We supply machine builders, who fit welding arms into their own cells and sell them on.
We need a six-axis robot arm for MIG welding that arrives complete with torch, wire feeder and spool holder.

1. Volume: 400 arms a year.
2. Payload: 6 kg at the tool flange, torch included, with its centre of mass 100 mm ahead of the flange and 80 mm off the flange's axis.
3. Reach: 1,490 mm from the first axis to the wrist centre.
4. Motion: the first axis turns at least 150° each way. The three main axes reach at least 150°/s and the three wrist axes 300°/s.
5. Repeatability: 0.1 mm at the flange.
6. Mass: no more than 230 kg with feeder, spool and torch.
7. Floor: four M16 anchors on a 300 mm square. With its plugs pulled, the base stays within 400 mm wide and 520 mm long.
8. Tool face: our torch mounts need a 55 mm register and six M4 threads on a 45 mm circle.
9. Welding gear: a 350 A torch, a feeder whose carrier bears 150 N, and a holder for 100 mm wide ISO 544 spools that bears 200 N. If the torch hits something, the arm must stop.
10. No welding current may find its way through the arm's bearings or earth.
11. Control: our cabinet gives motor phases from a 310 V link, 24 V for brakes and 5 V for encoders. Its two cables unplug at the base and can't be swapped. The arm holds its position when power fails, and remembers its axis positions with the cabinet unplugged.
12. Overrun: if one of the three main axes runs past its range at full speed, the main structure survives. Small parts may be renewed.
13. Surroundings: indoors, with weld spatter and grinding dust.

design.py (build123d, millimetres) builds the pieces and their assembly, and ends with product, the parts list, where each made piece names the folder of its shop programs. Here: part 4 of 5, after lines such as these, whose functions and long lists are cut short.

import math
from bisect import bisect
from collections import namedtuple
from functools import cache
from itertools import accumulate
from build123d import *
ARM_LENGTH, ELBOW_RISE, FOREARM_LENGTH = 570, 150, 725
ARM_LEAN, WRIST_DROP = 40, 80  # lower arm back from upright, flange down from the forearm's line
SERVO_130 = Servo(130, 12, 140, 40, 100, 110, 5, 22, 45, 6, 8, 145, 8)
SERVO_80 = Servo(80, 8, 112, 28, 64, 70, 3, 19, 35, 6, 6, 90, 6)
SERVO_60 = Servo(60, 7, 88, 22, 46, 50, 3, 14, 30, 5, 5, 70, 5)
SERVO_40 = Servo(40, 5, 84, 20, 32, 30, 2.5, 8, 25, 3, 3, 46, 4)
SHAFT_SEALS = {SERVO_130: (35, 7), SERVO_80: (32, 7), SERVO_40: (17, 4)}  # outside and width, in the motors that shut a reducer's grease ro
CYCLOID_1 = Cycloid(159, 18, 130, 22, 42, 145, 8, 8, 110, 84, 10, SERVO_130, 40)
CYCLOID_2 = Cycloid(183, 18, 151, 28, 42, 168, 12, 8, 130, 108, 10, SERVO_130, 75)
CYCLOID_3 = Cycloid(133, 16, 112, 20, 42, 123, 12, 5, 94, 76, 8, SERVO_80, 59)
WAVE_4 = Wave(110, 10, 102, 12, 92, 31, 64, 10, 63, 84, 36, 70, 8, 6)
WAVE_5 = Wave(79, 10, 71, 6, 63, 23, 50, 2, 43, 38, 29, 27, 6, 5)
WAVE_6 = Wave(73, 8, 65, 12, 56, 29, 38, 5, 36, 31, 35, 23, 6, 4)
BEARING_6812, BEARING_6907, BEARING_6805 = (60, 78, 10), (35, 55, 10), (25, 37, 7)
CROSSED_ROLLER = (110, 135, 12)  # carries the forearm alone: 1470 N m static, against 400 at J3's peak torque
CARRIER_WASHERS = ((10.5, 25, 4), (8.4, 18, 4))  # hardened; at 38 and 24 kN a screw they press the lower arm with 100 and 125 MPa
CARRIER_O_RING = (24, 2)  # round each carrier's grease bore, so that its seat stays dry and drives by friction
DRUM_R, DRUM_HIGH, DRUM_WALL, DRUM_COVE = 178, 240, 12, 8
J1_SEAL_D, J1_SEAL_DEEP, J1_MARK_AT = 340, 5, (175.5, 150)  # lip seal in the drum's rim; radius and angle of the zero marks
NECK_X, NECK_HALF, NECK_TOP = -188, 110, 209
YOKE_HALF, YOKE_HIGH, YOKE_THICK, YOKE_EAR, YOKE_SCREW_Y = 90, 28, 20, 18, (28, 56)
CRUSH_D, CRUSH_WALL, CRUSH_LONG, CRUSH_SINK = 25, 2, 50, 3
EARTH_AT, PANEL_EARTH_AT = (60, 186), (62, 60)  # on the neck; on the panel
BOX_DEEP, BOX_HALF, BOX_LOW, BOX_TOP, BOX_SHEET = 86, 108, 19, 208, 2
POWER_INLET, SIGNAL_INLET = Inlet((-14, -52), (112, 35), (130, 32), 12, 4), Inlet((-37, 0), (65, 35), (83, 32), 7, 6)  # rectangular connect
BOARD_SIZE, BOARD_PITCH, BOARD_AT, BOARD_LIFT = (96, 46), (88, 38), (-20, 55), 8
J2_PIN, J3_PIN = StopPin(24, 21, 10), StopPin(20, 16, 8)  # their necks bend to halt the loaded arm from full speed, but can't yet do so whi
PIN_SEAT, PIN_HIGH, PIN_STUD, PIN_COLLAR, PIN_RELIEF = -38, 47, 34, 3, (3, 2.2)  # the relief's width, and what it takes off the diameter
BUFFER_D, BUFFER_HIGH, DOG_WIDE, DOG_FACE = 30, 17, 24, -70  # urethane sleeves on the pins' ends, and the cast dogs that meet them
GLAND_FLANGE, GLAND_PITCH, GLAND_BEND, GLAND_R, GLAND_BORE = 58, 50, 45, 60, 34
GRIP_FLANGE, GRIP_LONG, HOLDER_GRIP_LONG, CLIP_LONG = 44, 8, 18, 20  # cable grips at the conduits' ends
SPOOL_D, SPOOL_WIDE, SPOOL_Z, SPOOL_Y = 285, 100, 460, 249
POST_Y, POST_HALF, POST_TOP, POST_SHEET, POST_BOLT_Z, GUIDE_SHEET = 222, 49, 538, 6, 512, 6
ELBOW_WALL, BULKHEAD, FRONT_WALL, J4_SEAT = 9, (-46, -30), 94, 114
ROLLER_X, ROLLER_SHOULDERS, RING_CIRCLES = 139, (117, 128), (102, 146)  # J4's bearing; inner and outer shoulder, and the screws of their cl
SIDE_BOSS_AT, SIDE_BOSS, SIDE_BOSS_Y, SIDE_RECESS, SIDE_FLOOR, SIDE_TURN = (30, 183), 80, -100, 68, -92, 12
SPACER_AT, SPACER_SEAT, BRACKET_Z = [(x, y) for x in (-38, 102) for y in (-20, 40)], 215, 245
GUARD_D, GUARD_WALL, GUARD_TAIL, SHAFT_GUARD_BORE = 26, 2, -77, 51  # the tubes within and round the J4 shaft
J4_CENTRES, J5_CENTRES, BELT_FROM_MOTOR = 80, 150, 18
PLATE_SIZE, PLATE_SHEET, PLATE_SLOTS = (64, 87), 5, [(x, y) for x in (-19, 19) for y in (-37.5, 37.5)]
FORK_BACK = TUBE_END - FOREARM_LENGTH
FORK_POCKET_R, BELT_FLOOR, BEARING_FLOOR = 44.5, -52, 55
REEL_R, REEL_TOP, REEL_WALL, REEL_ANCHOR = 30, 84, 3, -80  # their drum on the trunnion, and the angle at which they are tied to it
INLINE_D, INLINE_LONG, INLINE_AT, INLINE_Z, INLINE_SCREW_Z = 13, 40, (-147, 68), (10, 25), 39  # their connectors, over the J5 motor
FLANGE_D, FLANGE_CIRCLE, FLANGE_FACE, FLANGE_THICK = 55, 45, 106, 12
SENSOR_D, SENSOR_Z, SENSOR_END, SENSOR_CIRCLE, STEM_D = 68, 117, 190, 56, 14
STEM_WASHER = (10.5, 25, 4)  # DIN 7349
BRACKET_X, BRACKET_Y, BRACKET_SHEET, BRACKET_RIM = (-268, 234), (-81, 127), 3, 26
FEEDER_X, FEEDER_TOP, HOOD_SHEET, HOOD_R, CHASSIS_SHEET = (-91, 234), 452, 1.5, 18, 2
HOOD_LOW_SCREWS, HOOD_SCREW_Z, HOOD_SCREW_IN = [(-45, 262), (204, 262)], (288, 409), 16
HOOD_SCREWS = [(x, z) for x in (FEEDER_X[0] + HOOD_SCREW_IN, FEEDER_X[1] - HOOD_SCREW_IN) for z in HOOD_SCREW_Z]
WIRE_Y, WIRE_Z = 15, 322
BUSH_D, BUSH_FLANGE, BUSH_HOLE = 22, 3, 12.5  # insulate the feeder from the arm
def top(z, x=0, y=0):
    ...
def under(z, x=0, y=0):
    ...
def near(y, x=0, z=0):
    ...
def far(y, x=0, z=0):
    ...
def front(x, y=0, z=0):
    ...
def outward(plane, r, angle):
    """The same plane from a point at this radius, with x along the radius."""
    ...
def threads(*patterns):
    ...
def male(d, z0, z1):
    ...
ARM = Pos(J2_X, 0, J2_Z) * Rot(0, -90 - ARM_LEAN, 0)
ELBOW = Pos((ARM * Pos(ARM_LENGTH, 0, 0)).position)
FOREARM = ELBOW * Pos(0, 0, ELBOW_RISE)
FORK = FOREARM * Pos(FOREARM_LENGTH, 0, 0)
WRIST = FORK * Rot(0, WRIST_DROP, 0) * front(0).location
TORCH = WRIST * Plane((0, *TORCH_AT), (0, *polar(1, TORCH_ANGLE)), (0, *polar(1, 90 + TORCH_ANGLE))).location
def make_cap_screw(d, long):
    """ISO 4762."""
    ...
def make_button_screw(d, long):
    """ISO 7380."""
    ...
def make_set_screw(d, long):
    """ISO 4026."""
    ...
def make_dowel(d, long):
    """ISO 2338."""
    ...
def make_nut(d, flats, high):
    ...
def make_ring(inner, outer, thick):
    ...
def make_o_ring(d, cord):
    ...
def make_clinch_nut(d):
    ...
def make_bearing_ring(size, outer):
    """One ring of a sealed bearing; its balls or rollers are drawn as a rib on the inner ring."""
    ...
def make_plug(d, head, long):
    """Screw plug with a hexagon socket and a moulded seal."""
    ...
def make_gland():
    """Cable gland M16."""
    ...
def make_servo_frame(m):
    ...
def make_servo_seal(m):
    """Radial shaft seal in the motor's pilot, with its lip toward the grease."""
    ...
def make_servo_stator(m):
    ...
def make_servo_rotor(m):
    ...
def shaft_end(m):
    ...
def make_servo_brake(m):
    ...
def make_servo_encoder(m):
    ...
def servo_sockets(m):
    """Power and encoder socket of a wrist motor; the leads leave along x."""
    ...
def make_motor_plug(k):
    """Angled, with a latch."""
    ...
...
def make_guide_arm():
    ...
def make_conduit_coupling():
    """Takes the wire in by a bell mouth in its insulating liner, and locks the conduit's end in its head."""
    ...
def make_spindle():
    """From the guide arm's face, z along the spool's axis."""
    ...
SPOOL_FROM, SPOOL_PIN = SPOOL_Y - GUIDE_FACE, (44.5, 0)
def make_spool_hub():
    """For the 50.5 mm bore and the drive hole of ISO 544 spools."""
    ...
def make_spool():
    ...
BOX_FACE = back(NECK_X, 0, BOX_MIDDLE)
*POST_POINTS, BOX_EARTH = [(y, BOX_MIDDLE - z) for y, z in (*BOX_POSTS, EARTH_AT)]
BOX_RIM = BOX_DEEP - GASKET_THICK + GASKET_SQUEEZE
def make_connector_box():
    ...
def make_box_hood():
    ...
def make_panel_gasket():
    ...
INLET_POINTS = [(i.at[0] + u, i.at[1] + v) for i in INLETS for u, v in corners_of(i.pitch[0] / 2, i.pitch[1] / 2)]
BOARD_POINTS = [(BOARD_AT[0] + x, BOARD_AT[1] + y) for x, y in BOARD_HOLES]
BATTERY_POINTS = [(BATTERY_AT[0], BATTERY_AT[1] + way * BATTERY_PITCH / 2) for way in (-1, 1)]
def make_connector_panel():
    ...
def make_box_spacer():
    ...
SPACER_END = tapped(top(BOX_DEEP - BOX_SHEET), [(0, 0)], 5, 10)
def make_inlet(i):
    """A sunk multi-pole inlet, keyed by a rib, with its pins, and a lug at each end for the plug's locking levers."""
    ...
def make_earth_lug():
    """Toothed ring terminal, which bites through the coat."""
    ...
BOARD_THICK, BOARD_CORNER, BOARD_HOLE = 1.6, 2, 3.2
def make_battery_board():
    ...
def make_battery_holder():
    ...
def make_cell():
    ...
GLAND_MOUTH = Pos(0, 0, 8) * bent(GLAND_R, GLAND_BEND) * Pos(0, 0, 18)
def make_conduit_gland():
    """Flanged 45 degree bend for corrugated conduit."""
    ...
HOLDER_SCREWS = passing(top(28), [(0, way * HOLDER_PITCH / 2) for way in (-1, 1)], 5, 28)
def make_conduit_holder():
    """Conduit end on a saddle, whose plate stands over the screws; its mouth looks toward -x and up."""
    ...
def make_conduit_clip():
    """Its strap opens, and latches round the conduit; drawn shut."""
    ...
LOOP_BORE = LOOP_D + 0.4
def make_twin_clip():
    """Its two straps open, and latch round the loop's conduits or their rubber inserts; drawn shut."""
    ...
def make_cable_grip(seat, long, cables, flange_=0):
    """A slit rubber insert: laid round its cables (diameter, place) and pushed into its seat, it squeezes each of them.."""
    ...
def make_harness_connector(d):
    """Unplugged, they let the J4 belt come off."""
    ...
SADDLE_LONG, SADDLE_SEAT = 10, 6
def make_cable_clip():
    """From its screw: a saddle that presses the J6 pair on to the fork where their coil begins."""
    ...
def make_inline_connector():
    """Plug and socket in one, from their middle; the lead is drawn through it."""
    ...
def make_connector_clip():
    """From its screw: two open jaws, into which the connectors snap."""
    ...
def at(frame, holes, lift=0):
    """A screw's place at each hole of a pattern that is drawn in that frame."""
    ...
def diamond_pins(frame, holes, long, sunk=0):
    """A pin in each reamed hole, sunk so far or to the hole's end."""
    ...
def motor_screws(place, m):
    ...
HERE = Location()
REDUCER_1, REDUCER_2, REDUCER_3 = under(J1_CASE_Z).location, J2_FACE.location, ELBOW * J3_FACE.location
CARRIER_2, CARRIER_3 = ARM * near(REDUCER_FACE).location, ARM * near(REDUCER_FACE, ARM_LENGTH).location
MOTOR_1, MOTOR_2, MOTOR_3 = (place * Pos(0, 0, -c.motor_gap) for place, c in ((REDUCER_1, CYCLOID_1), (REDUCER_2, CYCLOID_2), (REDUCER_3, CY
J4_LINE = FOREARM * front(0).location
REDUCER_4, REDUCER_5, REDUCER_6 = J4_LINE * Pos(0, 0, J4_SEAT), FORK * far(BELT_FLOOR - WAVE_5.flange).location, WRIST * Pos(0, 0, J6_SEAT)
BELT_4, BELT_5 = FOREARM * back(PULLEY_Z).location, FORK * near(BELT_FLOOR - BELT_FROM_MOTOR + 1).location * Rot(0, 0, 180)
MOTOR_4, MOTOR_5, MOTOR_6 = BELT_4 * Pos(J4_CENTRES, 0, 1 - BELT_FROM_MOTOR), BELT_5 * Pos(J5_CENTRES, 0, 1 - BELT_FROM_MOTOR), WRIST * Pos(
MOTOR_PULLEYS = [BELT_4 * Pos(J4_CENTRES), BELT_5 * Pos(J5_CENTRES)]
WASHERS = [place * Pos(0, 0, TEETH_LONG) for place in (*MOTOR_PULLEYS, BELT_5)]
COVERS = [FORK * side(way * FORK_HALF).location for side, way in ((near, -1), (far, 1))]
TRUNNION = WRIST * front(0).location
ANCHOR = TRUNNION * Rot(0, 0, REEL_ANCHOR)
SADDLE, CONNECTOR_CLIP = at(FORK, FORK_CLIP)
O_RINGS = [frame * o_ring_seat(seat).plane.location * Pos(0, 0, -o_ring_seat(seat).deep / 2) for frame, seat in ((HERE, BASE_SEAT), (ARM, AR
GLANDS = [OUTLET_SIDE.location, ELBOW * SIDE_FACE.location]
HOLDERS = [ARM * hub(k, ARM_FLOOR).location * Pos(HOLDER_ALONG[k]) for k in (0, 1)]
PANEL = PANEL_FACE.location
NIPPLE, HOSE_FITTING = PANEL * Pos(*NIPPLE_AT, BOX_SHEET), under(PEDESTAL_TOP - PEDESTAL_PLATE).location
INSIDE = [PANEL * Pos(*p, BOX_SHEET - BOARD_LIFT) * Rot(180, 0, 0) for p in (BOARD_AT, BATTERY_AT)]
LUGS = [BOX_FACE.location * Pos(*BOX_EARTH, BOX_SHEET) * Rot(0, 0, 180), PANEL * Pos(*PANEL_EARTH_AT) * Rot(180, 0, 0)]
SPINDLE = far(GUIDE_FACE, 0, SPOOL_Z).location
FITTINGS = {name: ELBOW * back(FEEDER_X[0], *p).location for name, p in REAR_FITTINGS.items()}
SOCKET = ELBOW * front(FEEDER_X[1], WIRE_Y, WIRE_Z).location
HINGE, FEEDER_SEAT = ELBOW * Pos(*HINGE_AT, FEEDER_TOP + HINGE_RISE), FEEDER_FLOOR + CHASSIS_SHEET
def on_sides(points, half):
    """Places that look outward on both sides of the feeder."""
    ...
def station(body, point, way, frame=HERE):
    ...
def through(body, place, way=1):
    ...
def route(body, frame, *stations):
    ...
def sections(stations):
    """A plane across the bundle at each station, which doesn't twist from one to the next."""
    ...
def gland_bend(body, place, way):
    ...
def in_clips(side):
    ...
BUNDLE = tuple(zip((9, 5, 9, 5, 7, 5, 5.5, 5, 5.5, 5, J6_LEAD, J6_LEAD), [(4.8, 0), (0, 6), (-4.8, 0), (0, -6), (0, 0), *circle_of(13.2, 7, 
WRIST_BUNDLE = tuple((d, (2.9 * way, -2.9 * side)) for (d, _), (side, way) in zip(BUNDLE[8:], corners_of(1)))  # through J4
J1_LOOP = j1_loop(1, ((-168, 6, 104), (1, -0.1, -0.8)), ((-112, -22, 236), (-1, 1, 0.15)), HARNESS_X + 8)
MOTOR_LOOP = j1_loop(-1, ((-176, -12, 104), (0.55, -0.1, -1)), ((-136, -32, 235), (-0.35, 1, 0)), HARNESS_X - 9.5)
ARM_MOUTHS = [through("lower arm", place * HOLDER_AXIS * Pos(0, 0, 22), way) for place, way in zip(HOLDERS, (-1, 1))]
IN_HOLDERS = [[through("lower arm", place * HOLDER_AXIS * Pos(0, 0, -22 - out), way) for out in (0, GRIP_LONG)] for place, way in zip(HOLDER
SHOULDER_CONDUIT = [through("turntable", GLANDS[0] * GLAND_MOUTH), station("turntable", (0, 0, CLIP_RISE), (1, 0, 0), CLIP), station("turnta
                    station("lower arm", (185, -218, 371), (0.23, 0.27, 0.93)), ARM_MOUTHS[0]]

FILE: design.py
ELBOW_CONDUIT = [ARM_MOUTHS[1], *route("lower arm", ELBOW, ((6, -187, -7), (-0.38, -0.67, 0.64)), ((-6, -217, 57), (0.07, -0.06, 1))), station("elbow", (16, -181, 133), (0.33, 0.77, 0.54), ELBOW),
                 through("elbow", GLANDS[1] * GLAND_MOUTH, -1)]
# Behind the lower arm's windows a sleeve of silicone-coated glass fibre, with a closing seam, keeps spatter off the cables; it fits between the flanges of the two grips
ARM_SLEEVE = [IN_HOLDERS[0][1], *route("lower arm", ARM, ((170, -128, 0), (1, 0, 0)), ((ARM_LENGTH - 160, -128, 0), (1, 0, 0))), IN_HOLDERS[1][1]]
TO_ELBOW = [*J1_LOOP, *gland_bend("turntable", GLANDS[0], 1), *SHOULDER_CONDUIT, IN_HOLDERS[0][0], *ARM_SLEEVE,
            IN_HOLDERS[1][0], *ELBOW_CONDUIT, *gland_bend("elbow", GLANDS[1], -1), station("elbow", (SIDE_BOSS_AT[0], -64, SIDE_BOSS_AT[1]), (0, 1, 0), ELBOW)]


def on_harness(stop, stations=TO_ELBOW):
    return sections(stations)[stations.index(stop)].location


# The cables are gripped on both sides of each joint; each flanged grip has its flange away from the run that pulls on it
LOOP_GRIPS, MOTOR_GRIPS = ([on_harness(ends[0], loop) for ends in in_clips(side)] for side, loop in ((1, J1_LOOP), (-1, MOTOR_LOOP)))
*ARM_GRIPS, ELBOW_GRIP = [on_harness(stop) * Rot(turn, 0, 0) for stop, turn in ((IN_HOLDERS[0][0], 180), (IN_HOLDERS[1][0], 0), (TO_ELBOW[-2], 180))]
FORK_GRIP = FORK * front(FORK_BACK + FORK_SEAT.deep - 1).location * Rot(0, 0, 90)


if __name__ == "__main__":
    cap, button, flip = make_cap_screw, make_button_screw, Rot(180, 0, 0)
    assembly = Compound(children=[
        HERE * make_base(),  # Base-1
        Pos(0, 0, DRUM_HIGH - J1_SEAL_DEEP) * make_j1_seal(),  # J1 lip seal-1
        HERE * make_stop_yoke(),  # J1 stop yoke-1
        *[p * cap(10, 30) for p in at(HERE, YOKE_SCREWS)],  # Stop yoke screw
        HERE * make_stop_block(),  # J1 stop block-1
        *[p * make_crush_sleeve() for h in STOP_BORES for p in at(HERE, h)],  # J1 crush sleeve
        *[p * make_bumper() for h in STOP_BORES for p in at(HERE, h, CRUSH_LONG)],  # J1 rubber bumper
        *[p * cap(16, 2 * YOKE_HALF) for p in at(HERE, YOKE_BOLT)],  # Stop bolt with thread lock
        BOX_FACE.location * make_connector_box(),  # Connector box-1
        *[under(BOX_TOP, NECK_X - BOX_RIM / 2).location * Rot(0, 0, turn) * make_box_hood() for turn in (0, 180)],  # Box hood
        PANEL * make_panel_gasket(),  # Panel gasket-1
        *[BOX_FACE.location * Pos(*p, BOX_SHEET) * make_box_spacer() for p in POST_POINTS],  # Box spacer
        PANEL * make_connector_panel(),  # Connector panel-1
        *[PANEL * Pos(*p, BOX_SHEET) * button(5, 10) for p in POST_POINTS],  # Panel screw
        *[PANEL * Pos(*p) * flip * make_clinch_nut(4) for p in INLET_POINTS],  # Inlet nut
        PANEL * Pos(*POWER_INLET.at, BOX_SHEET) * make_inlet(POWER_INLET),  # Cable inlet connector-1
        PANEL * Pos(*SIGNAL_INLET.at, BOX_SHEET) * make_inlet(SIGNAL_INLET),  # Signal inlet connector-1
        NIPPLE * make_bulkhead(20, 9, 2),  # J1 grease nipple-1
        NIPPLE * Pos(0, 0, -BOX_SHEET) * flip * make_nut(16, 22, 5),  # Nipple nut-1
        HOSE_FITTING * make_hose_fitting(),  # Grease hose fitting-1
        *[PANEL * Pos(*p, BOX_SHEET + 2.5) * button(4, 8) for p in INLET_POINTS],  # Inlet screw
        *[PANEL * Pos(*p, BOX_SHEET) * flip * make_ring(3, 4.2, BOARD_LIFT) for p in BOARD_POINTS + BATTERY_POINTS],  # Standoff
        *[p * make_earth_lug() for p in LUGS],  # Earth lug
        LUGS[0] * Pos(0, 0, 1) * cap(5, 12),  # Base earth screw-1
        PANEL * Pos(*PANEL_EARTH_AT, BOX_SHEET) * button(5, 10),  # Panel earth screw-1
        LUGS[1] * Pos(0, 0, 1) * make_nut(5, 8, 4.7),  # Earth nut-1
        INSIDE[0] * make_battery_board(),  # Battery board-1
        INSIDE[1] * make_battery_holder(),  # Battery holder-1
        *[INSIDE[1] * Pos(x, 25.15, 8.75) * Rot(90, 0, 0) * make_cell() for x in (-7.5, 7.5)],  # Encoder cell
        *[PANEL * Pos(*p, BOX_SHEET - BOARD_LIFT - BOARD_THICK) * flip * cap(3, 8) for p in BOARD_POINTS + BATTERY_POINTS],  # Board screw

        REDUCER_1 * make_cycloid_case(CYCLOID_1),  # J1 reducer case-1
        REDUCER_1 * make_cycloid_carrier(CYCLOID_1),  # J1 reducer carrier-1
        REDUCER_1 * make_cycloid_input(CYCLOID_1),  # J1 input gear-1
        *[p * cap(8, 25) for place, c in ((REDUCER_1, CYCLOID_1), (REDUCER_2, CYCLOID_2)) for p in at(place, input_screw(c))],  # Input gear screw
        *[REDUCER_1 * Pos(0, 0, z) * make_cycloid_bearings(CYCLOID_1) for z in cycloid_races(CYCLOID_1)],  # J1 main bearing
        REDUCER_1 * make_cycloid_seal(CYCLOID_1),  # J1 oil seal-1
        REDUCER_1 * make_cycloid_o_ring(CYCLOID_1),  # J1 O-ring-1
        *[p * cap(10, 60) for p in at(REDUCER_1, cycloid_carrier_holes(CYCLOID_1))],  # J1 carrier screw
        *(diamond_pins(HERE, BASE_PIN, 20) + diamond_pins(ARM, ARM_PINS[0], 20)),  # Carrier dowel
        *[p * make_o_ring(*CARRIER_O_RING) for p in O_RINGS],  # Carrier O-ring
        HERE * make_turntable(),  # Turntable-1
        *[p * cap(8, 45) for p in at(HERE, J1_CASE_SCREWS)],  # J1 case screw
        *[p * make_servo_frame(SERVO_130) for p in (MOTOR_1, MOTOR_2)],  # Motor 130 frame
        *[p * make_servo_stator(SERVO_130) for p in (MOTOR_1, MOTOR_2)],  # Motor 130 stator
        *[p * make_servo_rotor(SERVO_130) for p in (MOTOR_1, MOTOR_2)],  # Motor 130 rotor
        *[p * make_servo_brake(SERVO_130) for p in (MOTOR_1, MOTOR_2)],  # Motor 130 brake
        *[p * make_servo_encoder(SERVO_130) for p in (MOTOR_1, MOTOR_2)],  # Motor 130 encoder
        *[p * make_servo_seal(SERVO_130) for p in (MOTOR_1, MOTOR_2)],  # Motor 130 oil seal
        *[p * cap(8, 25) for p in motor_screws(MOTOR_1, SERVO_130)],  # J1 motor screw
        HERE * make_harness_outlet(),  # Harness outlet-1
        *[p * cap(5, 65) for p in at(HERE, OUTLET_SCREWS)],  # Outlet screw
        *[p * make_gland() for p in at(HERE, OUTLET_LEADS)],  # Outlet gland
        *[p * make_conduit_gland() for p in GLANDS],  # Conduit gland
        *[p * cap(4, 10) for p in at(HERE, OUTLET_GLAND, 4)],  # Outlet gland screw
        CLIP * make_conduit_clip(),  # Conduit clip-1
        *[p * make_twin_clip() for p in (*TABLE_CLIPS, *BASE_CLIPS)],  # Twin conduit clip
        *[p * Pos(0, 0, 4) * button(6, 12) for p in (CLIP, *TABLE_CLIPS, *BASE_CLIPS)],  # Clip screw
        *[p * make_cable_grip(LOOP_BORE, CLIP_LONG, BUNDLE[4:]) for p in LOOP_GRIPS],  # Loop cable grip
        *[p * make_cable_grip(LOOP_BORE, CLIP_LONG, BUNDLE[:4]) for p in MOTOR_GRIPS],  # Motor cable grip
        *[p * make_plug(10, 14, 8) for p in at(HERE, TABLE_SPARE)],  # Deck plug
        HERE * make_spool_bracket(),  # Spool bracket-1
        *[p * cap(8, 25) for p in at(HERE, TABLE_POST, POST_SHEET)],  # Spool bracket screw with thread lock
        HERE * make_guide_arm(),  # Guide arm-1
        near(POST_Y, 0, POST_BOLT_Z).location * make_ring(8.4, 16, 1.6),  # Guide washer-1
        near(POST_Y - 1.6, 0, POST_BOLT_Z).location * cap(8, 22),  # Guide screw-1
        far(GUIDE_FACE, 0, POST_BOLT_Z).location * make_nut(8, 13, 6.8),  # Guide nut-1
        EYE * Pos(0, 0, GUIDE_SHEET) * make_conduit_coupling(),  # Wire conduit coupling-1
        EYE * flip * make_nut(COUPLING_THREAD, 18, 6),  # Coupling nut-1
        SPINDLE * make_spindle(),  # Spool spindle-1
        near(POST_Y, 0, SPOOL_Z).location * make_nut(16, 24, 13),  # Spindle nut-1
        SPINDLE * make_spool_hub(),  # Spool hub-1
        SPINDLE * make_spool(),  # Wire spool-1
        SPINDLE * Pos(0, 0, SPOOL_FROM + SPOOL_WIDE) * make_nut(42, 65, 12),  # Spool nut-1

        REDUCER_2 * make_cycloid_case(CYCLOID_2),  # J2 reducer case-1
        CARRIER_2 * make_cycloid_carrier(CYCLOID_2),  # J2 reducer carrier-1
        REDUCER_2 * make_cycloid_input(CYCLOID_2),  # J2 input gear-1
        *[REDUCER_2 * Pos(0, 0, z) * make_cycloid_bearings(CYCLOID_2) for z in cycloid_races(CYCLOID_2)],  # J2 main bearing
        REDUCER_2 * make_cycloid_seal(CYCLOID_2),  # J2 oil seal-1
        REDUCER_2 * make_cycloid_o_ring(CYCLOID_2),  # J2 O-ring-1
        *[p * cap(8, 30) for p in at(REDUCER_2, cycloid_case_holes(CYCLOID_2))],  # J2 case screw
        *[p * cap(8, 25) for p in motor_screws(MOTOR_2, SERVO_130)],  # J2 motor screw
        *[p * make_j2_stop_pin() for p in at(HERE, J2_BUFFERS)],  # J2 stop pin

        *[p * make_buffer(J2_PIN) for p in at(HERE, J2_BUFFERS)],  # J2 stop buffer
        *[p * make_j3_stop_pin() for p in at(ELBOW, J3_BUFFERS)],  # J3 stop pin
        *[p * make_buffer(J3_PIN) for p in at(ELBOW, J3_BUFFERS)],  # J3 stop buffer
        *[p * make_plug(10, 14, 8) for p in at(HERE, J2_GREASE) + at(ELBOW, J3_GREASE) + at(ELBOW, ELBOW_PORTS[1]) + at(ARM, ARM_GREASE)],  # Grease plug
        *[p * make_plug(16, 20, 10) for p in at(HERE, J1_GREASE)],  # J1 grease plug
        *[p * make_plug(6, 10, 6) for p in at(ELBOW, ELBOW_PORTS[2])],  # Vent plug
        ARM * make_lower_arm(),  # Lower arm-1
        *[p * make_ring(*CARRIER_WASHERS[0]) for p in at(ARM, ARM_SCREWS[0])],  # J2 carrier washer
        *[p * cap(10, 45) for p in at(ARM, ARM_SCREWS[0], CARRIER_WASHERS[0][2])],  # J2 carrier screw
        *[p * make_ring(*CARRIER_WASHERS[1]) for p in at(ARM, ARM_SCREWS[1])],  # J3 carrier washer
        *[p * cap(8, 40) for p in at(ARM, ARM_SCREWS[1], CARRIER_WASHERS[1][2])],  # J3 carrier screw
        *diamond_pins(ARM, ARM_PINS[1], 16),  # J3 carrier dowel
        *[p * make_conduit_holder() for p in HOLDERS],  # Conduit holder
        *[p * cap(5, 40) for place in HOLDERS for p in at(place, HOLDER_SCREWS)],  # Conduit holder screw
        *[p * make_cable_grip(GLAND_BORE, HOLDER_GRIP_LONG, BUNDLE[4:], GRIP_FLANGE) for p in ARM_GRIPS],  # Arm cable grip
        ELBOW_GRIP * make_cable_grip(GLAND_BORE, GRIP_LONG, BUNDLE[4:], GRIP_FLANGE),  # Elbow cable grip-1

        ELBOW * make_elbow_housing(),  # Elbow housing-1
        REDUCER_3 * make_cycloid_case(CYCLOID_3),  # J3 reducer case-1
        CARRIER_3 * make_cycloid_carrier(CYCLOID_3),  # J3 reducer carrier-1
        REDUCER_3 * make_cycloid_input(CYCLOID_3),  # J3 input gear-1
        *[p * cap(6, 20) for p in at(REDUCER_3, input_screw(CYCLOID_3))],  # J3 input gear screw
        *[REDUCER_3 * Pos(0, 0, z) * make_cycloid_bearings(CYCLOID_3) for z in cycloid_races(CYCLOID_3)],  # J3 main bearing
        REDUCER_3 * make_cycloid_seal(CYCLOID_3),  # J3 oil seal-1
        REDUCER_3 * make_cycloid_o_ring(CYCLOID_3),  # J3 O-ring-1
        *[p * cap(5, 25) for p in at(REDUCER_3, cycloid_case_holes(CYCLOID_3))],  # J3 case screw
        MOTOR_3 * make_servo_frame(SERVO_80),  # Motor 80 frame-1
        MOTOR_3 * make_servo_stator(SERVO_80),  # Motor 80 stator-1
        MOTOR_3 * make_servo_rotor(SERVO_80),  # Motor 80 rotor-1
        MOTOR_3 * make_servo_brake(SERVO_80),  # Motor 80 brake-1
        MOTOR_3 * make_servo_encoder(SERVO_80),  # Motor 80 encoder-1
        MOTOR_3 * make_servo_seal(SERVO_80),  # Motor 80 oil seal-1
        *[p * cap(6, 16) for p in motor_screws(MOTOR_3, SERVO_80)],  # J3 motor screw
        *[p * make_gland() for p in at(ELBOW, ELBOW_GLANDS)],  # Elbow gland
        *[p * make_plug(20, 27, 9) for p in at(ELBOW, ELBOW_BLANKS)],  # Blanking plug
        *[p * make_plug(16, 20, 8) for p in at(ELBOW, ELBOW_PORTS[0])],  # Small blanking plug
        *[p * cap(4, 10) for p in at(ELBOW, SIDE_SCREWS, 4)],  # Elbow gland screw

        REDUCER_4 * make_wave_case(WAVE_4),  # J4 reducer case-1
        REDUCER_4 * make_wave_output(WAVE_4),  # J4 flexspline output-1
        REDUCER_4 * make_wave_generator(WAVE_4),  # J4 wave generator-1
        REDUCER_4 * make_wave_seal(WAVE_4),  # J4 oil seal-1
        *[p * cap(4, 16) for p in at(REDUCER_4, wave_case_holes(WAVE_4))],  # J4 case screw
        J4_LINE * make_j4_shaft(),  # J4 drive shaft-1
        J4_LINE * make_shaft_guard(),  # J4 shaft guard-1
        *[p * make_set_screw(5, 6) for h in SHAFT_SET for p in at(J4_LINE, h)],  # Shaft set screw
        J4_LINE * Pos(0, 0, BULKHEAD[0]) * make_bearing_ring(BEARING_6907, 1),  # J4 tail bearing outer-1
        J4_LINE * Pos(0, 0, BULKHEAD[0]) * make_bearing_ring(BEARING_6907, 0),  # J4 tail bearing inner-1
        BELT_4 * make_j4_pulley(),  # J4 pulley-1
        *[p * make_set_screw(4, 8) for p in at(BELT_4, J4_PULLEY_SET, SHAFT_FLAT + 8 - 49 / 2)],  # Pulley set screw
        J4_LINE * make_j4_hub(),  # J4 hub-1
        J4_LINE * Pos(0, 0, ROLLER_X) * make_bearing_ring(CROSSED_ROLLER, 1),  # J4 support bearing outer-1
        J4_LINE * Pos(0, 0, ROLLER_X) * make_bearing_ring(CROSSED_ROLLER, 0),  # J4 support bearing inner-1
        J4_LINE * make_inner_clamp_ring(),  # J4 inner clamp ring-1
        *[p * cap(4, 12) for p in at(J4_LINE, INNER_RING_SCREWS)],  # Inner ring screw
        J4_LINE * make_outer_clamp_ring(),  # J4 outer clamp ring-1
        *[p * cap(4, 12) for p in at(J4_LINE, OUTER_RING_SCREWS)],  # Outer ring screw
        J4_LINE * Pos(0, 0, PULLEY_Z - TEETH_LONG) * make_bearing_ring(BEARING_6805, 1),  # Guard tube bearing outer-1
        J4_LINE * Pos(0, 0, PULLEY_Z - TEETH_LONG) * make_bearing_ring(BEARING_6805, 0),  # Guard tube bearing inner-1
        J4_LINE * make_guard_tube(),  # Cable guard tube-1
        J4_LINE * under(GUARD_TAIL).location * make_guard_bush(),  # Guard tube bush-1
        *(diamond_pins(J4_LINE, HUB_PINS[0], 12) + diamond_pins(J4_LINE, HUB_PINS[1], 12) + diamond_pins(FOREARM, TUBE_PIN, 12)),  # Forearm dowel
        *[p * cap(6, 16) for p in at(J4_LINE, HUB_SCREWS)],  # J4 hub screw
        *[p * make_servo_frame(SERVO_60) for p in (MOTOR_4, MOTOR_5)],  # Motor 60 frame
        *[p * make_servo_stator(SERVO_60) for p in (MOTOR_4, MOTOR_5)],  # Motor 60 stator
        *[p * make_servo_rotor(SERVO_60) for p in (MOTOR_4, MOTOR_5)],  # Motor 60 rotor
        *[p * make_servo_brake(SERVO_60) for p in (MOTOR_4, MOTOR_5)],  # Motor 60 brake
        *[p * make_servo_encoder(SERVO_60) for p in (MOTOR_4, MOTOR_5)],  # Motor 60 encoder
        *[p * servo_sockets(SERVO_60)[0] * make_motor_plug(0) for p in (MOTOR_4, MOTOR_5)],  # Motor 60 power plug
        *[p * servo_sockets(SERVO_60)[1] * make_motor_plug(1) for p in (MOTOR_4, MOTOR_5)],  # Motor 60 encoder plug
        *[p * make_motor_plate() for p in (MOTOR_4, MOTOR_5)],  # Motor plate
        *[p * cap(5, 12) for p in motor_screws(MOTOR_4, SERVO_60)],  # J4 motor screw
        *[p * cap(5, 12) for p in motor_screws(MOTOR_5, SERVO_60)],  # J5 motor screw
        *[p * cap(5, 12) for p in at(ELBOW, J4_PLATE_SCREWS, PLATE_SHEET)],  # J4 plate screw
        *[p * cap(5, 12) for p in at(FORK, J5_PLATE_SCREWS, PLATE_SHEET)],  # J5 plate screw
        *[p * make_motor_pulley() for p in MOTOR_PULLEYS],  # Motor pulley
        *[p * make_pulley_washer() for p in WASHERS],  # Pulley washer
        *[p * Pos(0, 0, WASHER_SHEET) * button(5, 10) for p in WASHERS],  # Pulley screw with thread lock
        *[p * make_harness_connector(20) for p in at(ELBOW, J4_CABLE_HOLES[0])],  # Wrist harness connector
        *[p * make_harness_connector(16) for p in at(ELBOW, J4_CABLE_HOLES[1])],  # Wrist signal connector
        *[p * make_plug(10, 14, 8) for p in at(ELBOW, J4_ACCESS)],  # Access plug
        ELBOW * SERVICE_FACE.location * make_service_cover(),  # Service cover-1
        *[p * button(4, 8) for p in at(ELBOW, SERVICE_SCREWS, SERVICE_SHEET)],  # Service cover screw
        BELT_4 * make_belt(J4_CENTRES),  # J4 belt-1
        ELBOW * ELBOW_REAR.location * make_elbow_cover(),  # Elbow cover-1
        *[p * cap(4, 20) for p in at(ELBOW * ELBOW_REAR.location, ELBOW_COVER_HOLES)],  # Elbow cover screw

        FOREARM * make_forearm_tube(),  # Forearm tube-1
        *[p * cap(6, 22) for p in at(FOREARM, BELL_SCREWS)],  # Forearm screw
        FORK * make_wrist_fork(),  # Wrist fork-1
        FORK_GRIP * make_cable_grip(FORK_GRIP_SEAT.d, GRIP_LONG, WRIST_BUNDLE),  # Fork cable grip-1
        *[p * cap(6, 22) for p in at(FOREARM, FORK_SCREWS)],  # Fork screw
        REDUCER_5 * make_wave_case(WAVE_5),  # J5 reducer case-1
        REDUCER_5 * Rot(0, 0, WRIST_DROP) * make_wave_output(WAVE_5),  # J5 flexspline output-1
        REDUCER_5 * Rot(0, 0, 180) * make_wave_generator(WAVE_5),  # J5 wave generator-1
        REDUCER_5 * make_wave_seal(WAVE_5),  # J5 oil seal-1
        *[p * cap(4, 20) for p in at(REDUCER_5, wave_case_holes(WAVE_5))],  # J5 case screw
        BELT_5 * make_j5_pulley(),  # J5 pulley-1
        BELT_5 * make_belt(J5_CENTRES),  # J5 belt-1
        TRUNNION * Pos(0, 0, BEARING_FLOOR - BEARING_6812[2]) * make_bearing_ring(BEARING_6812, 1),  # J5 bearing outer-1
        TRUNNION * Pos(0, 0, BEARING_FLOOR - BEARING_6812[2]) * make_bearing_ring(BEARING_6812, 0),  # J5 bearing inner-1
        SADDLE * Rot(0, 0, 180) * make_cable_clip(),  # Cable clip-1
        CONNECTOR_CLIP * make_connector_clip(),  # Connector clip-1
        FORK * front(*INLINE_AT, INLINE_Z[0]).location * make_inline_connector(),  # J6 power connector-1
        FORK * front(*INLINE_AT, INLINE_Z[1]).location * make_inline_connector(),  # J6 encoder connector-1
        SADDLE * Pos(0, 0, SADDLE_SEAT) * cap(4, 12),  # Cable clip screw-1
        CONNECTOR_CLIP * Pos(0, 0, 3) * cap(4, 10),  # Connector clip screw-1
        *[p * make_wrist_cover() for p in COVERS],  # Wrist cover
        *[p * cap(4, 16) for place in COVERS for p in at(place, COVER_HOLES)],  # Wrist cover screw

        WRIST * make_wrist_body(),  # Wrist body-1
        *[p * cap(5, 12) for p in at(WRIST, WRIST_SCREWS)],  # J5 output screw
        *diamond_pins(WRIST, WRIST_PIN, 6),  # J5 output dowel
        TRUNNION * make_trunnion(),  # Trunnion-1
        *[p * cap(4, 25) for p in at(TRUNNION, TRUNNION_SCREWS)],  # Trunnion screw
        TRUNNION * Pos(0, 0, BUSH_Y[0]) * make_trunnion_bush(),  # Trunnion bush-1
        TRUNNION * make_cable_drum(),  # Cable drum-1
        *[p * button(4, 10) for p in at(TRUNNION, TRUNNION_TAPS, REEL_WALL)],  # Cable drum screw
        ANCHOR * make_cable_tie(),  # Cable tie-1
        WRIST * make_wrist_cap(),  # Wrist cap-1
        *[p * cap(4, 16) for p in at(WRIST, CAP_SCREWS)],  # Wrist cap screw
        WRIST * make_motor_adapter(),  # J6 motor adapter-1
        MOTOR_6 * make_servo_frame(SERVO_40),  # Motor 40 frame-1
        MOTOR_6 * make_servo_stator(SERVO_40),  # Motor 40 stator-1
        MOTOR_6 * make_servo_rotor(SERVO_40),  # Motor 40 rotor-1
        MOTOR_6 * make_servo_brake(SERVO_40),  # Motor 40 brake-1
        MOTOR_6 * make_servo_encoder(SERVO_40),  # Motor 40 encoder-1
        MOTOR_6 * make_servo_seal(SERVO_40),  # Motor 40 oil seal-1
        MOTOR_6 * servo_sockets(SERVO_40)[0] * make_motor_plug(0),  # Motor 40 power plug-1
        MOTOR_6 * servo_sockets(SERVO_40)[1] * make_motor_plug(1),  # Motor 40 encoder plug-1
        *[p * cap(4, 12) for p in motor_screws(MOTOR_6, SERVO_40)],  # J6 motor screw
        REDUCER_6 * make_wave_case(WAVE_6),  # J6 reducer case-1
        REDUCER_6 * make_wave_output(WAVE_6),  # J6 flexspline output-1
        REDUCER_6 * make_wave_generator(WAVE_6),  # J6 wave generator-1
        *[p * cap(3, 8) for p in at(REDUCER_6, WAVE_6_END)],  # Wave generator screw
        REDUCER_6 * make_wave_seal(WAVE_6),  # J6 oil seal-1
        *[p * cap(4, 20) for p in at(REDUCER_6, wave_case_holes(WAVE_6))],  # J6 case screw
        *diamond_pins(WRIST, WRIST_CASE_PIN, 14),  # J6 case dowel
        WRIST * make_tool_flange(),  # Tool flange-1
        *[p * cap(4, 10) for p in at(WRIST, FLANGE_SCREWS)],  # Flange screw
        *diamond_pins(REDUCER_6, output_pin(WAVE_6, top(WAVE_6.reach)), 8),  # J6 output dowel

        WRIST * make_sensor_adapter(),  # Sensor adapter-1
        *[p * cap(4, 12) for p in at(WRIST, MOUNT_SCREWS)],  # Adapter screw
        *(diamond_pins(WRIST, MOUNT_PIN._replace(plane=outward(under(FLANGE_FACE), 0, -90)), 10, 5) + diamond_pins(WRIST, MOUNT_PIN, 10, 5)),  # Tool dowel
        *[p * button(3, 4) for p in at(WRIST, MOUNT_SPARES)],  # Adapter side screw
        WRIST * make_sensor_body(),  # Collision sensor-1
        WRIST * make_sensor_stem(),  # Sensor stem-1
        WRIST * make_sensor_plug(),  # Sensor plug-1
        *[p * cap(4, 70) for p in at(WRIST, SENSOR_SCREWS)],  # Sensor screw
        TORCH * make_torch_holder(),  # Torch holder-1
        *[p * make_dowel(TORCH_PIN.size, 12) for p in at(TORCH, TORCH_PIN, -TORCH_PIN.thread)],  # Torch index pin
        WRIST * Pos(0, 0, HOLDER_END) * make_ring(*STEM_WASHER),  # Stem washer-1
        WRIST * Pos(0, 0, HOLDER_END + STEM_WASHER[2]) * make_nut(10, 16, 8.4),  # Stem nut-1
        *[p * make_set_screw(6, 12) for p in at(TORCH, HOLDER_SET, STEM_D / 2 - 1.5 + 12 - 22)],  # Holder set screw
        TORCH * make_clamp_cap(),  # Clamp cap-1
        *[p * cap(4, 25) for p in at(TORCH, CLAMP_SCREWS)],  # Clamp screw
        TORCH * make_torch_handle(),  # Torch handle-1
        TORCH * make_torch_collar(),  # Torch collar-1
        TORCH * make_torch_neck(),  # Torch neck-1
        TORCH * NOZZLE * make_ring(12, 23, 12),  # Torch insulator-1
        TORCH * NOZZLE * make_torch_tip(),  # Contact tip-1
        TORCH * NOZZLE * make_torch_nozzle(),  # Gas nozzle-1

        *[ELBOW * Pos(*p) * make_feeder_spacer() for p in SPACER_AT],  # Feeder spacer
        ELBOW * make_feeder_bracket(),  # Feeder bracket-1
        ELBOW * make_feeder_chassis(),  # Feeder chassis-1
        *[ELBOW * side(z, *p).location * make_insulating_bush() for side, z in ((under, BRACKET_Z), (top, FEEDER_SEAT)) for p in SPACER_AT],  # Insulating bush
        *[ELBOW * Pos(*p, FEEDER_SEAT + BUSH_FLANGE) * make_ring(8.4, 16, 1.6) for p in SPACER_AT],  # Feeder washer
        *[ELBOW * Pos(*p, FEEDER_SEAT + BUSH_FLANGE + 1.6) * cap(8, 55) for p in SPACER_AT],  # Feeder screw
        ELBOW * make_drive_foot(),  # Wire drive foot-1
        ELBOW * make_wire_drive(),  # Wire drive-1
        *[ELBOW * near(WIRE_Y + 8, *p).location * make_feed_roll() for p in FEED_ROLLS],  # Feed roll
        *[p * cap(5, 12) for p in at(ELBOW, DRIVE_FOOT, BRACKET_SHEET + CHASSIS_SHEET)],  # Wire drive screw
        FITTINGS["wire"] * make_bulkhead(26, 17, 3),  # Wire inlet-1
        FITTINGS["control"] * make_bulkhead(24, 13, 9),  # Feeder control socket-1
        FITTINGS["power"] * make_current_socket(),  # Welding current socket-1
        FITTINGS["power"] * make_socket_insulator(),  # Socket insulator-1
        FITTINGS["power"] * Pos(0, 0, -CHASSIS_SHEET) * flip * make_nut(POWER_THREAD, 38, 8),  # Socket nut-1
        *[FITTINGS[name] * Pos(0, 0, -CHASSIS_SHEET) * flip * make_nut(16, 22, 5) for name in ("wire", "control")],  # Fitting nut
        FITTINGS["gas"] * make_gas_valve(),  # Gas valve-1
        FITTINGS["gas"] * make_nut(16, 22, 5),  # Fitting nut
        SOCKET * make_central_connector(),  # Central connector-1
        SOCKET * make_connector_collar(),  # Connector collar-1
        SOCKET * Pos(0, 0, -CHASSIS_SHEET) * flip * make_nut(42, 50, 6),  # Connector nut-1
        *[p * flip * make_clinch_nut(5) for p in on_sides(HOOD_SCREWS, HOOD_HALF - HOOD_SHEET - CHASSIS_SHEET)],  # Chassis nut
        ELBOW * make_feeder_hood(),  # Feeder hood-1
        *[p * flip * make_clinch_nut(5) for p in on_sides(HOOD_LOW_SCREWS, HOOD_HALF - HOOD_SHEET)],  # Hood nut
        ELBOW * near(FEEDER_Y - HOOD_HALF + HOOD_SHEET + PANE_SHEET).location * make_feeder_window(),  # Feeder window-1
        ELBOW * make_feeder_lid(),  # Feeder lid-1
        HINGE * make_hinge_leaf(-1),  # Fixed hinge leaf-1
        HINGE * make_hinge_leaf(1),  # Lid hinge leaf-1
        *[ELBOW * under(FEEDER_TOP + lift - HOOD_SHEET, *p).location * make_clinch_nut(4) for lift, points in ((0, HOOD_HINGE), (HOOD_SHEET, LID_HINGE)) for p in points],  # Hinge nut
        *[ELBOW * Pos(*p, FEEDER_TOP + lift + LEAF) * button(4, 8) for lift, points in ((0, HOOD_HINGE), (HOOD_SHEET, LID_HINGE)) for p in points],  # Hinge screw
        *[p * button(5, 8) for p in on_sides(HOOD_SCREWS, HOOD_HALF)],  # Hood screw with thread lock
        *[p * button(5, 10) for p in on_sides(HOOD_LOW_SCREWS, BRACKET_HALF)],  # Hood rim screw with thread lock
    ])

    # ============================================================ copies
    def every(name, count, first=1):
        return [f"{name}-{k}" for k in range(first, first + count)]

    def ones(*names):
        return [f"{name}-1" for name in names]

    # name: standard, then how many copies each body carries
    STANDARD = {
        "Stop yoke screw": ("ISO4762 M10x30", {"base": 4}), "Panel screw": ("ISO7380 M5x10", {"base": 4}), "Inlet nut": ("CLINCH M4", {"base": 8}),
        "Inlet screw": ("ISO7380 M4x8", {"base": 8}), "Standoff": ("STANDOFF M3x8", {"base": 6}), "Board screw": ("ISO4762 M3x8", {"base": 6}),
        "Base earth screw": ("ISO4762 M5x12", {"base": 1}), "Panel earth screw": ("ISO7380 M5x10", {"base": 1}), "Earth nut": ("ISO4032 M5", {"base": 1}),

        "J1 carrier screw": ("ISO4762 M10x60", {"base": 9}), "J1 case screw": ("ISO4762 M8x45", {"turntable": 8}), "J1 motor screw": ("ISO4762 M8x25", {"turntable": 4}),
        "Outlet screw": ("ISO4762 M5x65", {"turntable": 4}), "Outlet gland screw": ("ISO4762 M4x10", {"turntable": 4}), "Clip screw": ("ISO7380 M6x12", {"turntable": 3, "base": 2}),
        "Spool bracket screw with thread lock": ("ISO4762 M8x25", {"turntable": 4}), "Guide washer": ("ISO7089 M8", {"turntable": 1}), "Guide screw": ("ISO4762 M8x22", {"turntable": 1}),
        "Guide nut": ("ISO4032 M8", {"turntable": 1}), "J2 case screw": ("ISO4762 M8x30", {"turntable": 12}), "J2 motor screw": ("ISO4762 M8x25", {"turntable": 4}),
        "J2 carrier screw": ("ISO4762 M10x45", {"lower arm": 9}), "J3 carrier screw": ("ISO4762 M8x40", {"lower arm": 9}), "Conduit holder screw": ("ISO4762 M5x40", {"lower arm": 4}),
        "J3 case screw": ("ISO4762 M5x25", {"elbow": 12}), "J3 motor screw": ("ISO4762 M6x16", {"elbow": 4}), "Elbow gland screw": ("ISO4762 M4x10", {"elbow": 4}),
        "J4 case screw": ("ISO4762 M4x16", {"elbow": 12}), "Shaft set screw": ("ISO4026 M5x6", {"J4 input": 2}), "Pulley set screw": ("ISO4026 M4x8", {"J4 input": 1}),
        "J4 hub screw": ("ISO4762 M6x16", {"forearm": 8}), "J4 motor screw": ("ISO4762 M5x12", {"elbow": 4}), "J5 motor screw": ("ISO4762 M5x12", {"forearm": 4}),
        "J4 plate screw": ("ISO4762 M5x12", {"elbow": 4}), "J5 plate screw": ("ISO4762 M5x12", {"forearm": 4}), "Pulley screw with thread lock": ("ISO7380 M5x10", {"J4 rotor": 1, "J5 rotor": 1, "J5 input": 1}),
        "Elbow cover screw": ("ISO4762 M4x20", {"elbow": 6}), "Forearm screw": ("ISO4762 M6x22", {"forearm": 8}), "Fork screw": ("ISO4762 M6x22", {"forearm": 4}),
        "Cable clip screw": ("ISO4762 M4x12", {"forearm": 1}), "J5 case screw": ("ISO4762 M4x20", {"forearm": 6}), "Wrist cover screw": ("ISO4762 M4x16", {"forearm": 16}), "J5 output screw": ("ISO4762 M5x12", {"wrist": 6}),
        "Trunnion screw": ("ISO4762 M4x25", {"wrist": 4}), "Wrist cap screw": ("ISO4762 M4x16", {"wrist": 4}), "J6 motor screw": ("ISO4762 M4x12", {"wrist": 4}),
        "J6 case screw": ("ISO4762 M4x20", {"wrist": 12}), "Flange screw": ("ISO4762 M4x10", {"tool": 6}), "Adapter screw": ("ISO4762 M4x12", {"tool": 6}),
        "Sensor screw": ("ISO4762 M4x70", {"tool": 3}), "Stem nut": ("ISO4032 M10", {"tool": 1}), "Holder set screw": ("ISO4026 M6x12", {"tool": 1}), "Clamp screw": ("ISO4762 M4x25", {"tool": 4}),
        "Input gear screw": ("ISO4762 M8x25", {"J1 rotor": 1, "J2 rotor": 1}), "J3 input gear screw": ("ISO4762 M6x20", {"J3 rotor": 1}),
        "Inner ring screw": ("ISO4762 M4x12", {"forearm": 12}), "Outer ring screw": ("ISO4762 M4x12", {"elbow": 12}), "Connector clip screw": ("ISO4762 M4x10", {"forearm": 1}),
        "Cable drum screw": ("ISO7380 M4x10", {"wrist": 2}), "Coupling nut": ("ISO4035 M12", {"turntable": 1}), "Carrier O-ring": ("ORING 24x2", {"base": 1, "lower arm": 2}),
        "Torch index pin": ("ISO2338 4x12", {"tool": 1}), "Wave generator screw": ("ISO4762 M3x8", {"J6 rotor": 1}), "Service cover screw": ("ISO7380 M4x8", {"elbow": 4}), "Adapter side screw": ("ISO7380 M3x4", {"tool": 2}),
        "Feeder washer": ("ISO7089 M8", {"elbow": 4}), "Hinge nut": ("CLINCH M4", {"elbow": 2, "lid": 2}), "Hinge screw": ("ISO7380 M4x8", {"elbow": 2, "lid": 2}),
        "Feeder screw": ("ISO4762 M8x55", {"elbow": 4}), "Wire drive screw": ("ISO4762 M5x12", {"elbow": 4}), "Chassis nut": ("CLINCH M5", {"elbow": 8}), "Hood nut": ("CLINCH M5", {"elbow": 4}),
        "Hood screw with thread lock": ("ISO7380 M5x8", {"elbow": 8}), "Hood rim screw with thread lock": ("ISO7380 M5x10", {"elbow": 4})}

    def all_of(name):
        return every(name, sum(STANDARD[name][1].values()))

    def standard_on(body):
        return [copy for name, (_, counts) in STANDARD.items() for copy, owner in zip(all_of(name), (b for b, k in counts.items() for _ in range(k))) if owner == body]

    def stator(size, k=1):
        seal = ["oil seal" for m in SHAFT_SEALS if m.square == size]
        return [f"Motor {size} {part}-{k}" for part in ("frame", "stator", "brake", "encoder", *seal)]

    def motor(size, k=1):
        return [*stator(size, k), f"Motor {size} rotor-{k}"]

    def plugs(size, k=1):
        return [f"Motor {size} {lead} plug-{k}" for lead in ("power", "encoder")]

    def cycloid_case(j):
        return [*ones(f"{j} reducer case", f"{j} oil seal", f"{j} O-ring"), *every(f"{j} main bearing", 2)]

    def cycloid(j):
        return [*cycloid_case(j), f"{j} reducer carrier-1"]

    def wave_case(j):
        return ones(f"{j} reducer case", f"{j} oil seal")

    def wave(j):
        return [*wave_case(j), *ones(f"{j} flexspline output", f"{j} wave generator")]

    def rings(name):
        return ones(f"{name} outer", f"{name} inner")

    # ============================================================ pieces
    WHITE, BLACK, STEEL, PLASTIC, EARTH = "#dededc paint", "#1b1b1c paint", "blackened steel", "black plastic", "#8cb81e plastic"
    IRON, CAST_ALU, ALU, SHEET = "ductile iron", "aluminium A356", "aluminium 6061-T6", "mild steel S235"  # the foundry supplies A356 in T6

    def made(name, material, finish, *patterns):
        return {name: {"folder": name.lower().replace(" ", "_"), "material": material, "finish": finish, **({"threads": threads(*patterns)} if patterns else {})}}

    def bought(unit, parts):
        """The parts of one bought unit: name: finish, material, grams, threads."""
        return {name: {"bought": unit, "finish": finish, "material": material, "grams": grams, **({"threads": more[0]} if more else {})} for name, (finish, material, grams, *more) in parts.items()}

    def servo(m, rating, grams):
        name = f"Motor {m.square}"
        seal = {f"{name} oil seal": ("black rubber", "rubber NBR", 5 if m.square > 60 else 1)} if m in SHAFT_SEALS else {}
        return bought(f"AC servo motor, {m.square} flange, {rating}, 17-bit multi-turn absolute encoder" + (", with shaft oil seal" if seal else ""), {
            f"{name} frame": (BLACK, "aluminium", round(0.22 * grams)), f"{name} stator": ("copper", "steel", round(0.41 * grams)), f"{name} rotor": ("steel", "steel", round(0.2 * grams), threads(shaft_end(m))),
            f"{name} brake": ("zinc steel", "steel", round(0.14 * grams)), f"{name} encoder": (PLASTIC, "PBT-GF30", round(0.03 * grams)),
            **{f"{name} {lead} plug": (PLASTIC, "PBT-GF30", 4) for lead in ("power", "encoder") if m.square <= 60}, **seal})

    def cycloid_unit(j, c, rating, grams):
        return bought(f"cycloidal reducer {rating}, with angular contact main bearings", {
            f"{j} reducer case": (STEEL, "steel", round(0.35 * grams), threads(cycloid_case_holes(c))), f"{j} reducer carrier": ("steel", "steel", round(0.55 * grams), threads(cycloid_carrier_holes(c))),
            f"{j} input gear": ("steel", "steel", round(0.04 * grams)), f"{j} main bearing": ("chrome", "steel", round(0.03 * grams)),
            f"{j} oil seal": ("black rubber", "rubber NBR", 20), f"{j} O-ring": ("black rubber", "rubber NBR", 2)})

    def wave_unit(j, w, rating, grams):
        return bought(f"strain wave reducer {rating}", {
            f"{j} reducer case": ("steel", "steel", round(0.66 * grams)), f"{j} flexspline output": (STEEL, "steel", round(0.22 * grams), threads(wave_output_holes(w))),
            f"{j} wave generator": ("chrome", "steel", round(0.12 * grams), threads(WAVE_5_END) if w is WAVE_5 else []), f"{j} oil seal": ("black rubber", "rubber NBR", 4)})

    def bearing(name, kind, size, grams):
        return bought(f"{kind}, {size[0]} x {size[1]} x {size[2]}", {f"{name} outer": ("steel", "steel", 0.6 * grams), f"{name} inner": ("steel", "steel", 0.4 * grams)})

    def female(d, z0, z1):
        return [{**male(d, z0, z1)[0], "male": False}]

    def single(name, unit, *data):
        return bought(unit, {name: data})

    def stop_pin(j, p):
        return {f"{j} stop pin": {"folder": f"{j.lower()}_stop_pin", "material": "structural steel S355", "finish": "zinc steel", "threads": male(p.stud, -PIN_RELIEF[0], -PIN_STUD)},
                **single(f"{j} stop buffer", f"urethane buffer sleeve {BUFFER_D} x {p.neck} x {BUFFER_HIGH}, 90 Shore A", "#b8b8b4 plastic", "TPU", 11)}

    def standard_finish(name, standard):
        if standard.startswith(("ISO4762", "ISO4026")) and not any(word in name for word in ("carrier", "Guide", "Forearm", "Elbow cover")):
            return STEEL
        return {"ISO2338": "steel", "ORING": "black rubber"}.get(standard.split()[0], "zinc steel")

    pieces = {
        **made("Base", IRON, BLACK, BASE_CARRIER, BASE_GREASE, BASE_EYEBOLTS, BASE_BOX, BASE_STOP, BASE_CLIP),
        **made("Turntable", IRON, WHITE, J1_MOTOR_SCREWS, J2_CASE_SCREWS, J2_MOTOR_SCREWS, J2_BUFFERS, J1_GREASE, J2_GREASE, TABLE_OUTLET, TABLE_POST, TABLE_CLIP, TABLE_LOOP, TABLE_SPARE),
        **made("Harness outlet", CAST_ALU, WHITE, OUTLET_GLAND, OUTLET_LEADS),
        **made("Lower arm", CAST_ALU, WHITE, ARM_GREASE, *ARM_HOLDERS),
        **made("Elbow housing", CAST_ALU, WHITE, J3_CASE_SCREWS, J3_MOTOR_SCREWS, J3_BUFFERS, J3_GREASE, J4_CASE_SCREWS, J4_RING_SCREWS, *J4_CABLE_HOLES, J4_ACCESS, J4_PLATE_SCREWS, ELBOW_COVER_SCREWS, SERVICE_SCREWS, SIDE_SCREWS, ELBOW_SPACERS, ELBOW_GLANDS, ELBOW_BLANKS, *ELBOW_PORTS),
        **made("Elbow cover", CAST_ALU, WHITE), **made("Service cover", "steel DC01", WHITE), **made("Forearm tube", CAST_ALU, WHITE), **made("Wrist cover", CAST_ALU, WHITE),
        **made("Wrist fork", CAST_ALU, WHITE, FORK_TAPS, *FORK_COVER_TAPS, J5_CASE_SCREWS, J5_PLATE_SCREWS, FORK_CLIP),
        **made("Wrist body", ALU, WHITE, WRIST_TRUNNION, WRIST_FRONT_TAPS, WRIST_BACK_TAPS), **made("Wrist cap", ALU, WHITE),
        **made("J1 stop block", "steel C45", STEEL), **made("J1 stop yoke", "steel C45", STEEL, YOKE_THREAD), **made("J1 crush sleeve", "aluminium 3003-H14", "black anodised aluminium"),
        **stop_pin("J2", J2_PIN), **stop_pin("J3", J3_PIN), **made("J4 hub", "steel C45", STEEL, HUB_TAPS, HUB_RING_TAPS), **made("J4 drive shaft", ALU, "aluminium", *SHAFT_SET),
        **made("J4 inner clamp ring", "steel C45", STEEL), **made("J4 outer clamp ring", "steel C45", WHITE), **made("J4 shaft guard", ALU, "aluminium"), **made("Cable drum", "PA12", "white plastic"),
        **made("Cable guard tube", "stainless steel 304", "stainless steel"), **made("Trunnion", "steel C45", STEEL, TRUNNION_TAPS), **made("J6 motor adapter", ALU, "aluminium", ADAPTER_TAPS),
        **made("Motor pulley", ALU, "aluminium"), **made("J4 pulley", ALU, "aluminium", J4_PULLEY_SET), **made("J5 pulley", ALU, "aluminium"),
        **made("Pulley washer", SHEET, "zinc steel"), **made("Motor plate", SHEET, "zinc steel", PLATE_TAPS),
        **made("Tool flange", "alloy steel 42CrMo4", STEEL, FLANGE_TAPS), **made("Sensor adapter", ALU, "black anodised aluminium", MOUNT_TAPS, MOUNT_SPARES),
        **made("Torch holder", ALU, "aluminium", CLAMP_TAPS, HOLDER_SET), **made("Clamp cap", ALU, "aluminium"), **made("Feeder spacer", ALU, "aluminium"),
        **made("Connector box", "steel DC01", BLACK), **made("Box hood", "steel DC01", BLACK), **made("Connector panel", "steel DC01", BLACK), **made("Battery board", "FR4", "green plastic"),
        **made("Feeder bracket", SHEET, BLACK), **made("Feeder chassis", "steel DC01", WHITE), **made("Feeder hood", "steel DC01", "#d2d2d2 paint"), **made("Feeder lid", "steel DC01", "#d2d2d2 paint"),
        **made("Feeder window", "acrylic", "#14181f plastic"),
        **made("Spool bracket", SHEET, BLACK), **made("Guide arm", SHEET, BLACK),
        **{name: {"bought": standard, "finish": standard_finish(name, standard)} for name, (standard, _) in STANDARD.items()},
        **servo(SERVO_130, "1.5 kW, 7.2 N m, 3600 rpm, 24 V brake 12 N m", 8500), **servo(SERVO_80, "750 W, 2.4 N m, 5000 rpm, 24 V brake 3.2 N m", 3300),
        **servo(SERVO_60, "200 W, 0.64 N m, 6000 rpm, 24 V brake 1.5 N m", 1250), **servo(SERVO_40, "100 W, 0.32 N m, 6000 rpm, 24 V brake 0.35 N m", 640),
        **cycloid_unit("J1", CYCLOID_1, "size 42, 81:1, 412 N m", 6300), **cycloid_unit("J2", CYCLOID_2, "size 60, 121:1, 600 N m", 8900), **cycloid_unit("J3", CYCLOID_3, "size 25, 108:1, 245 N m", 3800),
        **wave_unit("J4", WAVE_4, "size 25, 50:1, hollow, sealed gear without output bearing", 1500), **wave_unit("J5", WAVE_5, "size 17, 50:1, with input shaft, with crossed roller bearing", 720),
        **wave_unit("J6", WAVE_6, "size 14, 50:1, with crossed roller bearing", 520),
        **bearing("J4 support bearing", "crossed roller bearing RB11012 UU, preloaded", CROSSED_ROLLER, 400), **bearing("J4 tail bearing", "ball bearing 6907-2RS C3", BEARING_6907, 75),
        **bearing("Guard tube bearing", "ball bearing 6805-2RS C3", BEARING_6805, 22), **bearing("J5 bearing", "ball bearing 6812-2RS C3", BEARING_6812, 105),
        **single("J4 belt", "toothed belt HTD 300-5M-10, 5 mm pitch", "black rubber", "rubber CR", 12), **single("J5 belt", "toothed belt HTD 440-5M-10, 5 mm pitch", "black rubber", "rubber CR", 17),
        **single("J1 rubber bumper", "flanged rubber buffer ring 27 x 16.5", "black rubber", "rubber NBR", 4), **single("J1 lip seal", f"axial lip seal {J1_SEAL_D} mm", "black rubber", "rubber NBR", 30),
        **single("Stop bolt with thread lock", "socket head screw ISO 12474 M16 x 1.5 x 180, class 12.9", STEEL, "steel", 330, male(16, 44 - 2 * YOKE_HALF, -2 * YOKE_HALF)),
        **single("J2 carrier washer", "hardened washer DIN 7349, 10.5 x 25 x 4", "zinc steel", "steel", 13), **single("J3 carrier washer", "hardened washer 8.4 x 18 x 4", "zinc steel", "steel", 6),
        **single("Panel gasket", "self-adhesive closed-cell EPDM foam strip 8 x 3", "black rubber", "foam", 3),
        **single("Loop cable grip", "slit strain relief insert 25 x 20, for eight cables", "black rubber", "rubber NBR", 9),
        **single("Motor cable grip", "slit strain relief insert 25 x 20, for four cables", "black rubber", "rubber NBR", 9),
        **single("Arm cable grip", "slit strain relief insert 34 x 18 with flange, for eight cables", "black rubber", "rubber NBR", 29),
        **single("Elbow cable grip", "slit strain relief insert 34 x 8 with flange, for eight cables", "black rubber", "rubber NBR", 21),
        **single("Fork cable grip", "slit strain relief insert 70 x 8, for four cables", "black rubber", "rubber NBR", 36),
        **single("J6 power connector", "keyed in-line connector 13 mm, 6 poles, 400 V 5 A", PLASTIC, "PBT-GF30", 8), **single("J6 encoder connector", "keyed in-line connector 13 mm, 7 poles, 60 V 2 A", PLASTIC, "PBT-GF30", 8),
        **single("Grease plug", "screw plug M10 with seal", STEEL, "steel", 8, male(10, 0, -8)), **single("Blanking plug", "blanking plug M20 x 1.5", PLASTIC, "PA6", 4, male(20, 0, -9)),
        **single("J1 grease plug", "screw plug M16 x 1.5 with seal", STEEL, "steel", 20, male(16, 0, -10)), **single("Vent plug", "screw plug M6 with seal", STEEL, "steel", 3, male(6, 0, -6)),
        **single("Small blanking plug", "blanking plug M16 x 1.5", "#2a0c10 plastic", "PA6", 3, male(16, 0, -8)),
        **single("Outlet gland", "cable gland M16 x 1.5", PLASTIC, "PA6", 7, male(16, 0, -8)), **single("Elbow gland", "cable gland M16 x 1.5", PLASTIC, "PA6", 7, male(16, 0, -8)),
        **single("Conduit gland", "flanged conduit bend, 45 degrees, for 40 mm conduit", PLASTIC, "PA6", 70), **single("Conduit holder", "conduit end holder for 40 mm conduit", PLASTIC, "PA6", 60),
        **single("Conduit clip", "conduit clip for 40 mm conduit", PLASTIC, "PA6", 15), **single("Twin conduit clip", "twin conduit clip for two 25 mm conduits", PLASTIC, "PA6", 15),
        **single("Wrist harness connector", "keyed round bulkhead connector M20 x 1.5, 12 poles, 400 V 7 A, with cable grips", "chrome", "zinc", 60, male(20, 0, -14)),
        **single("Wrist signal connector", "keyed round bulkhead connector M16 x 1.5, 14 poles, 60 V 2 A, with cable grips", "chrome", "zinc", 35, male(16, 0, -14)),
        **single("Access plug", "screw plug M10 with seal", STEEL, "steel", 8, male(10, 0, -8)), **single("Stem washer", "hardened washer DIN 7349, 10.5 x 25 x 4", "zinc steel", "steel", 13),
        **single("Guard tube bush", "slit edge bush for 22 mm bore", PLASTIC, "PA6", 2), **single("Trunnion bush", "slit strain relief insert 28 x 10, for two 4 mm cables", "black rubber", "rubber NBR", 6),
        **{name: {"bought": f"hardened and ground diamond locating pin {size}, shank p6", "finish": "steel", "material": "steel", "grams": grams} for name, size, grams in (
            ("Carrier dowel", "10 x 20", 9), ("J3 carrier dowel", "8 x 16", 5), ("Forearm dowel", "6 x 12", 2), ("J5 output dowel", "4 x 6", 0.5), ("Tool dowel", "4 x 10", 0.8), ("J6 output dowel", "3 x 8", 0.3),
            ("J6 case dowel", "3 x 14", 0.6))},
        **single("Cable clip", "saddle clamp for two 4 mm cables", PLASTIC, "PA6", 2), **single("Connector clip", "double snap clip for 13 mm", PLASTIC, "PA6", 3),
        **single("Cable tie", "cable tie 2.5 mm", PLASTIC, "PA6", 0.2),
        **single("Box spacer", "hexagon spacer M5 x 84, male and female", "zinc steel", "steel", 36, male(5, 0, -10) + threads(SPACER_END)),
        **single("Cable inlet connector", "keyed panel connector with lock, size 24B, 46 poles and earth, 500 V 16 A", "grey plastic", "PC", 190),
        **single("Signal inlet connector", "keyed panel connector with lock, size 10B, 42 poles and earth, 250 V 10 A", "grey plastic", "PC", 110),
        **single("J1 grease nipple", "bulkhead grease nipple M16 x 1.5 for 8 mm hose", "zinc steel", "steel", 30, male(16, 0, -12)), **single("Nipple nut", "lock nut M16 x 1.5", "brass", "brass", 7, female(16, 0, 5)),
        **single("Grease hose fitting", "push-in fitting M10, taper, for 8 mm hose", "chrome", "brass", 14, male(10, 0, -8)), **single("Deck plug", "screw plug M10 with seal", STEEL, "steel", 8, male(10, 0, -8)),
        **bought("encoder battery pack 3.6 V 5 Ah, two ER14505 cells in a holder", {"Battery holder": (PLASTIC, "PA6", 10), "Encoder cell": ("#5a3c96 plastic", "steel", 18)}),
        **single("Earth lug", "toothed ring terminal M5 for 2.5 mm2", "zinc steel", "copper", 1),
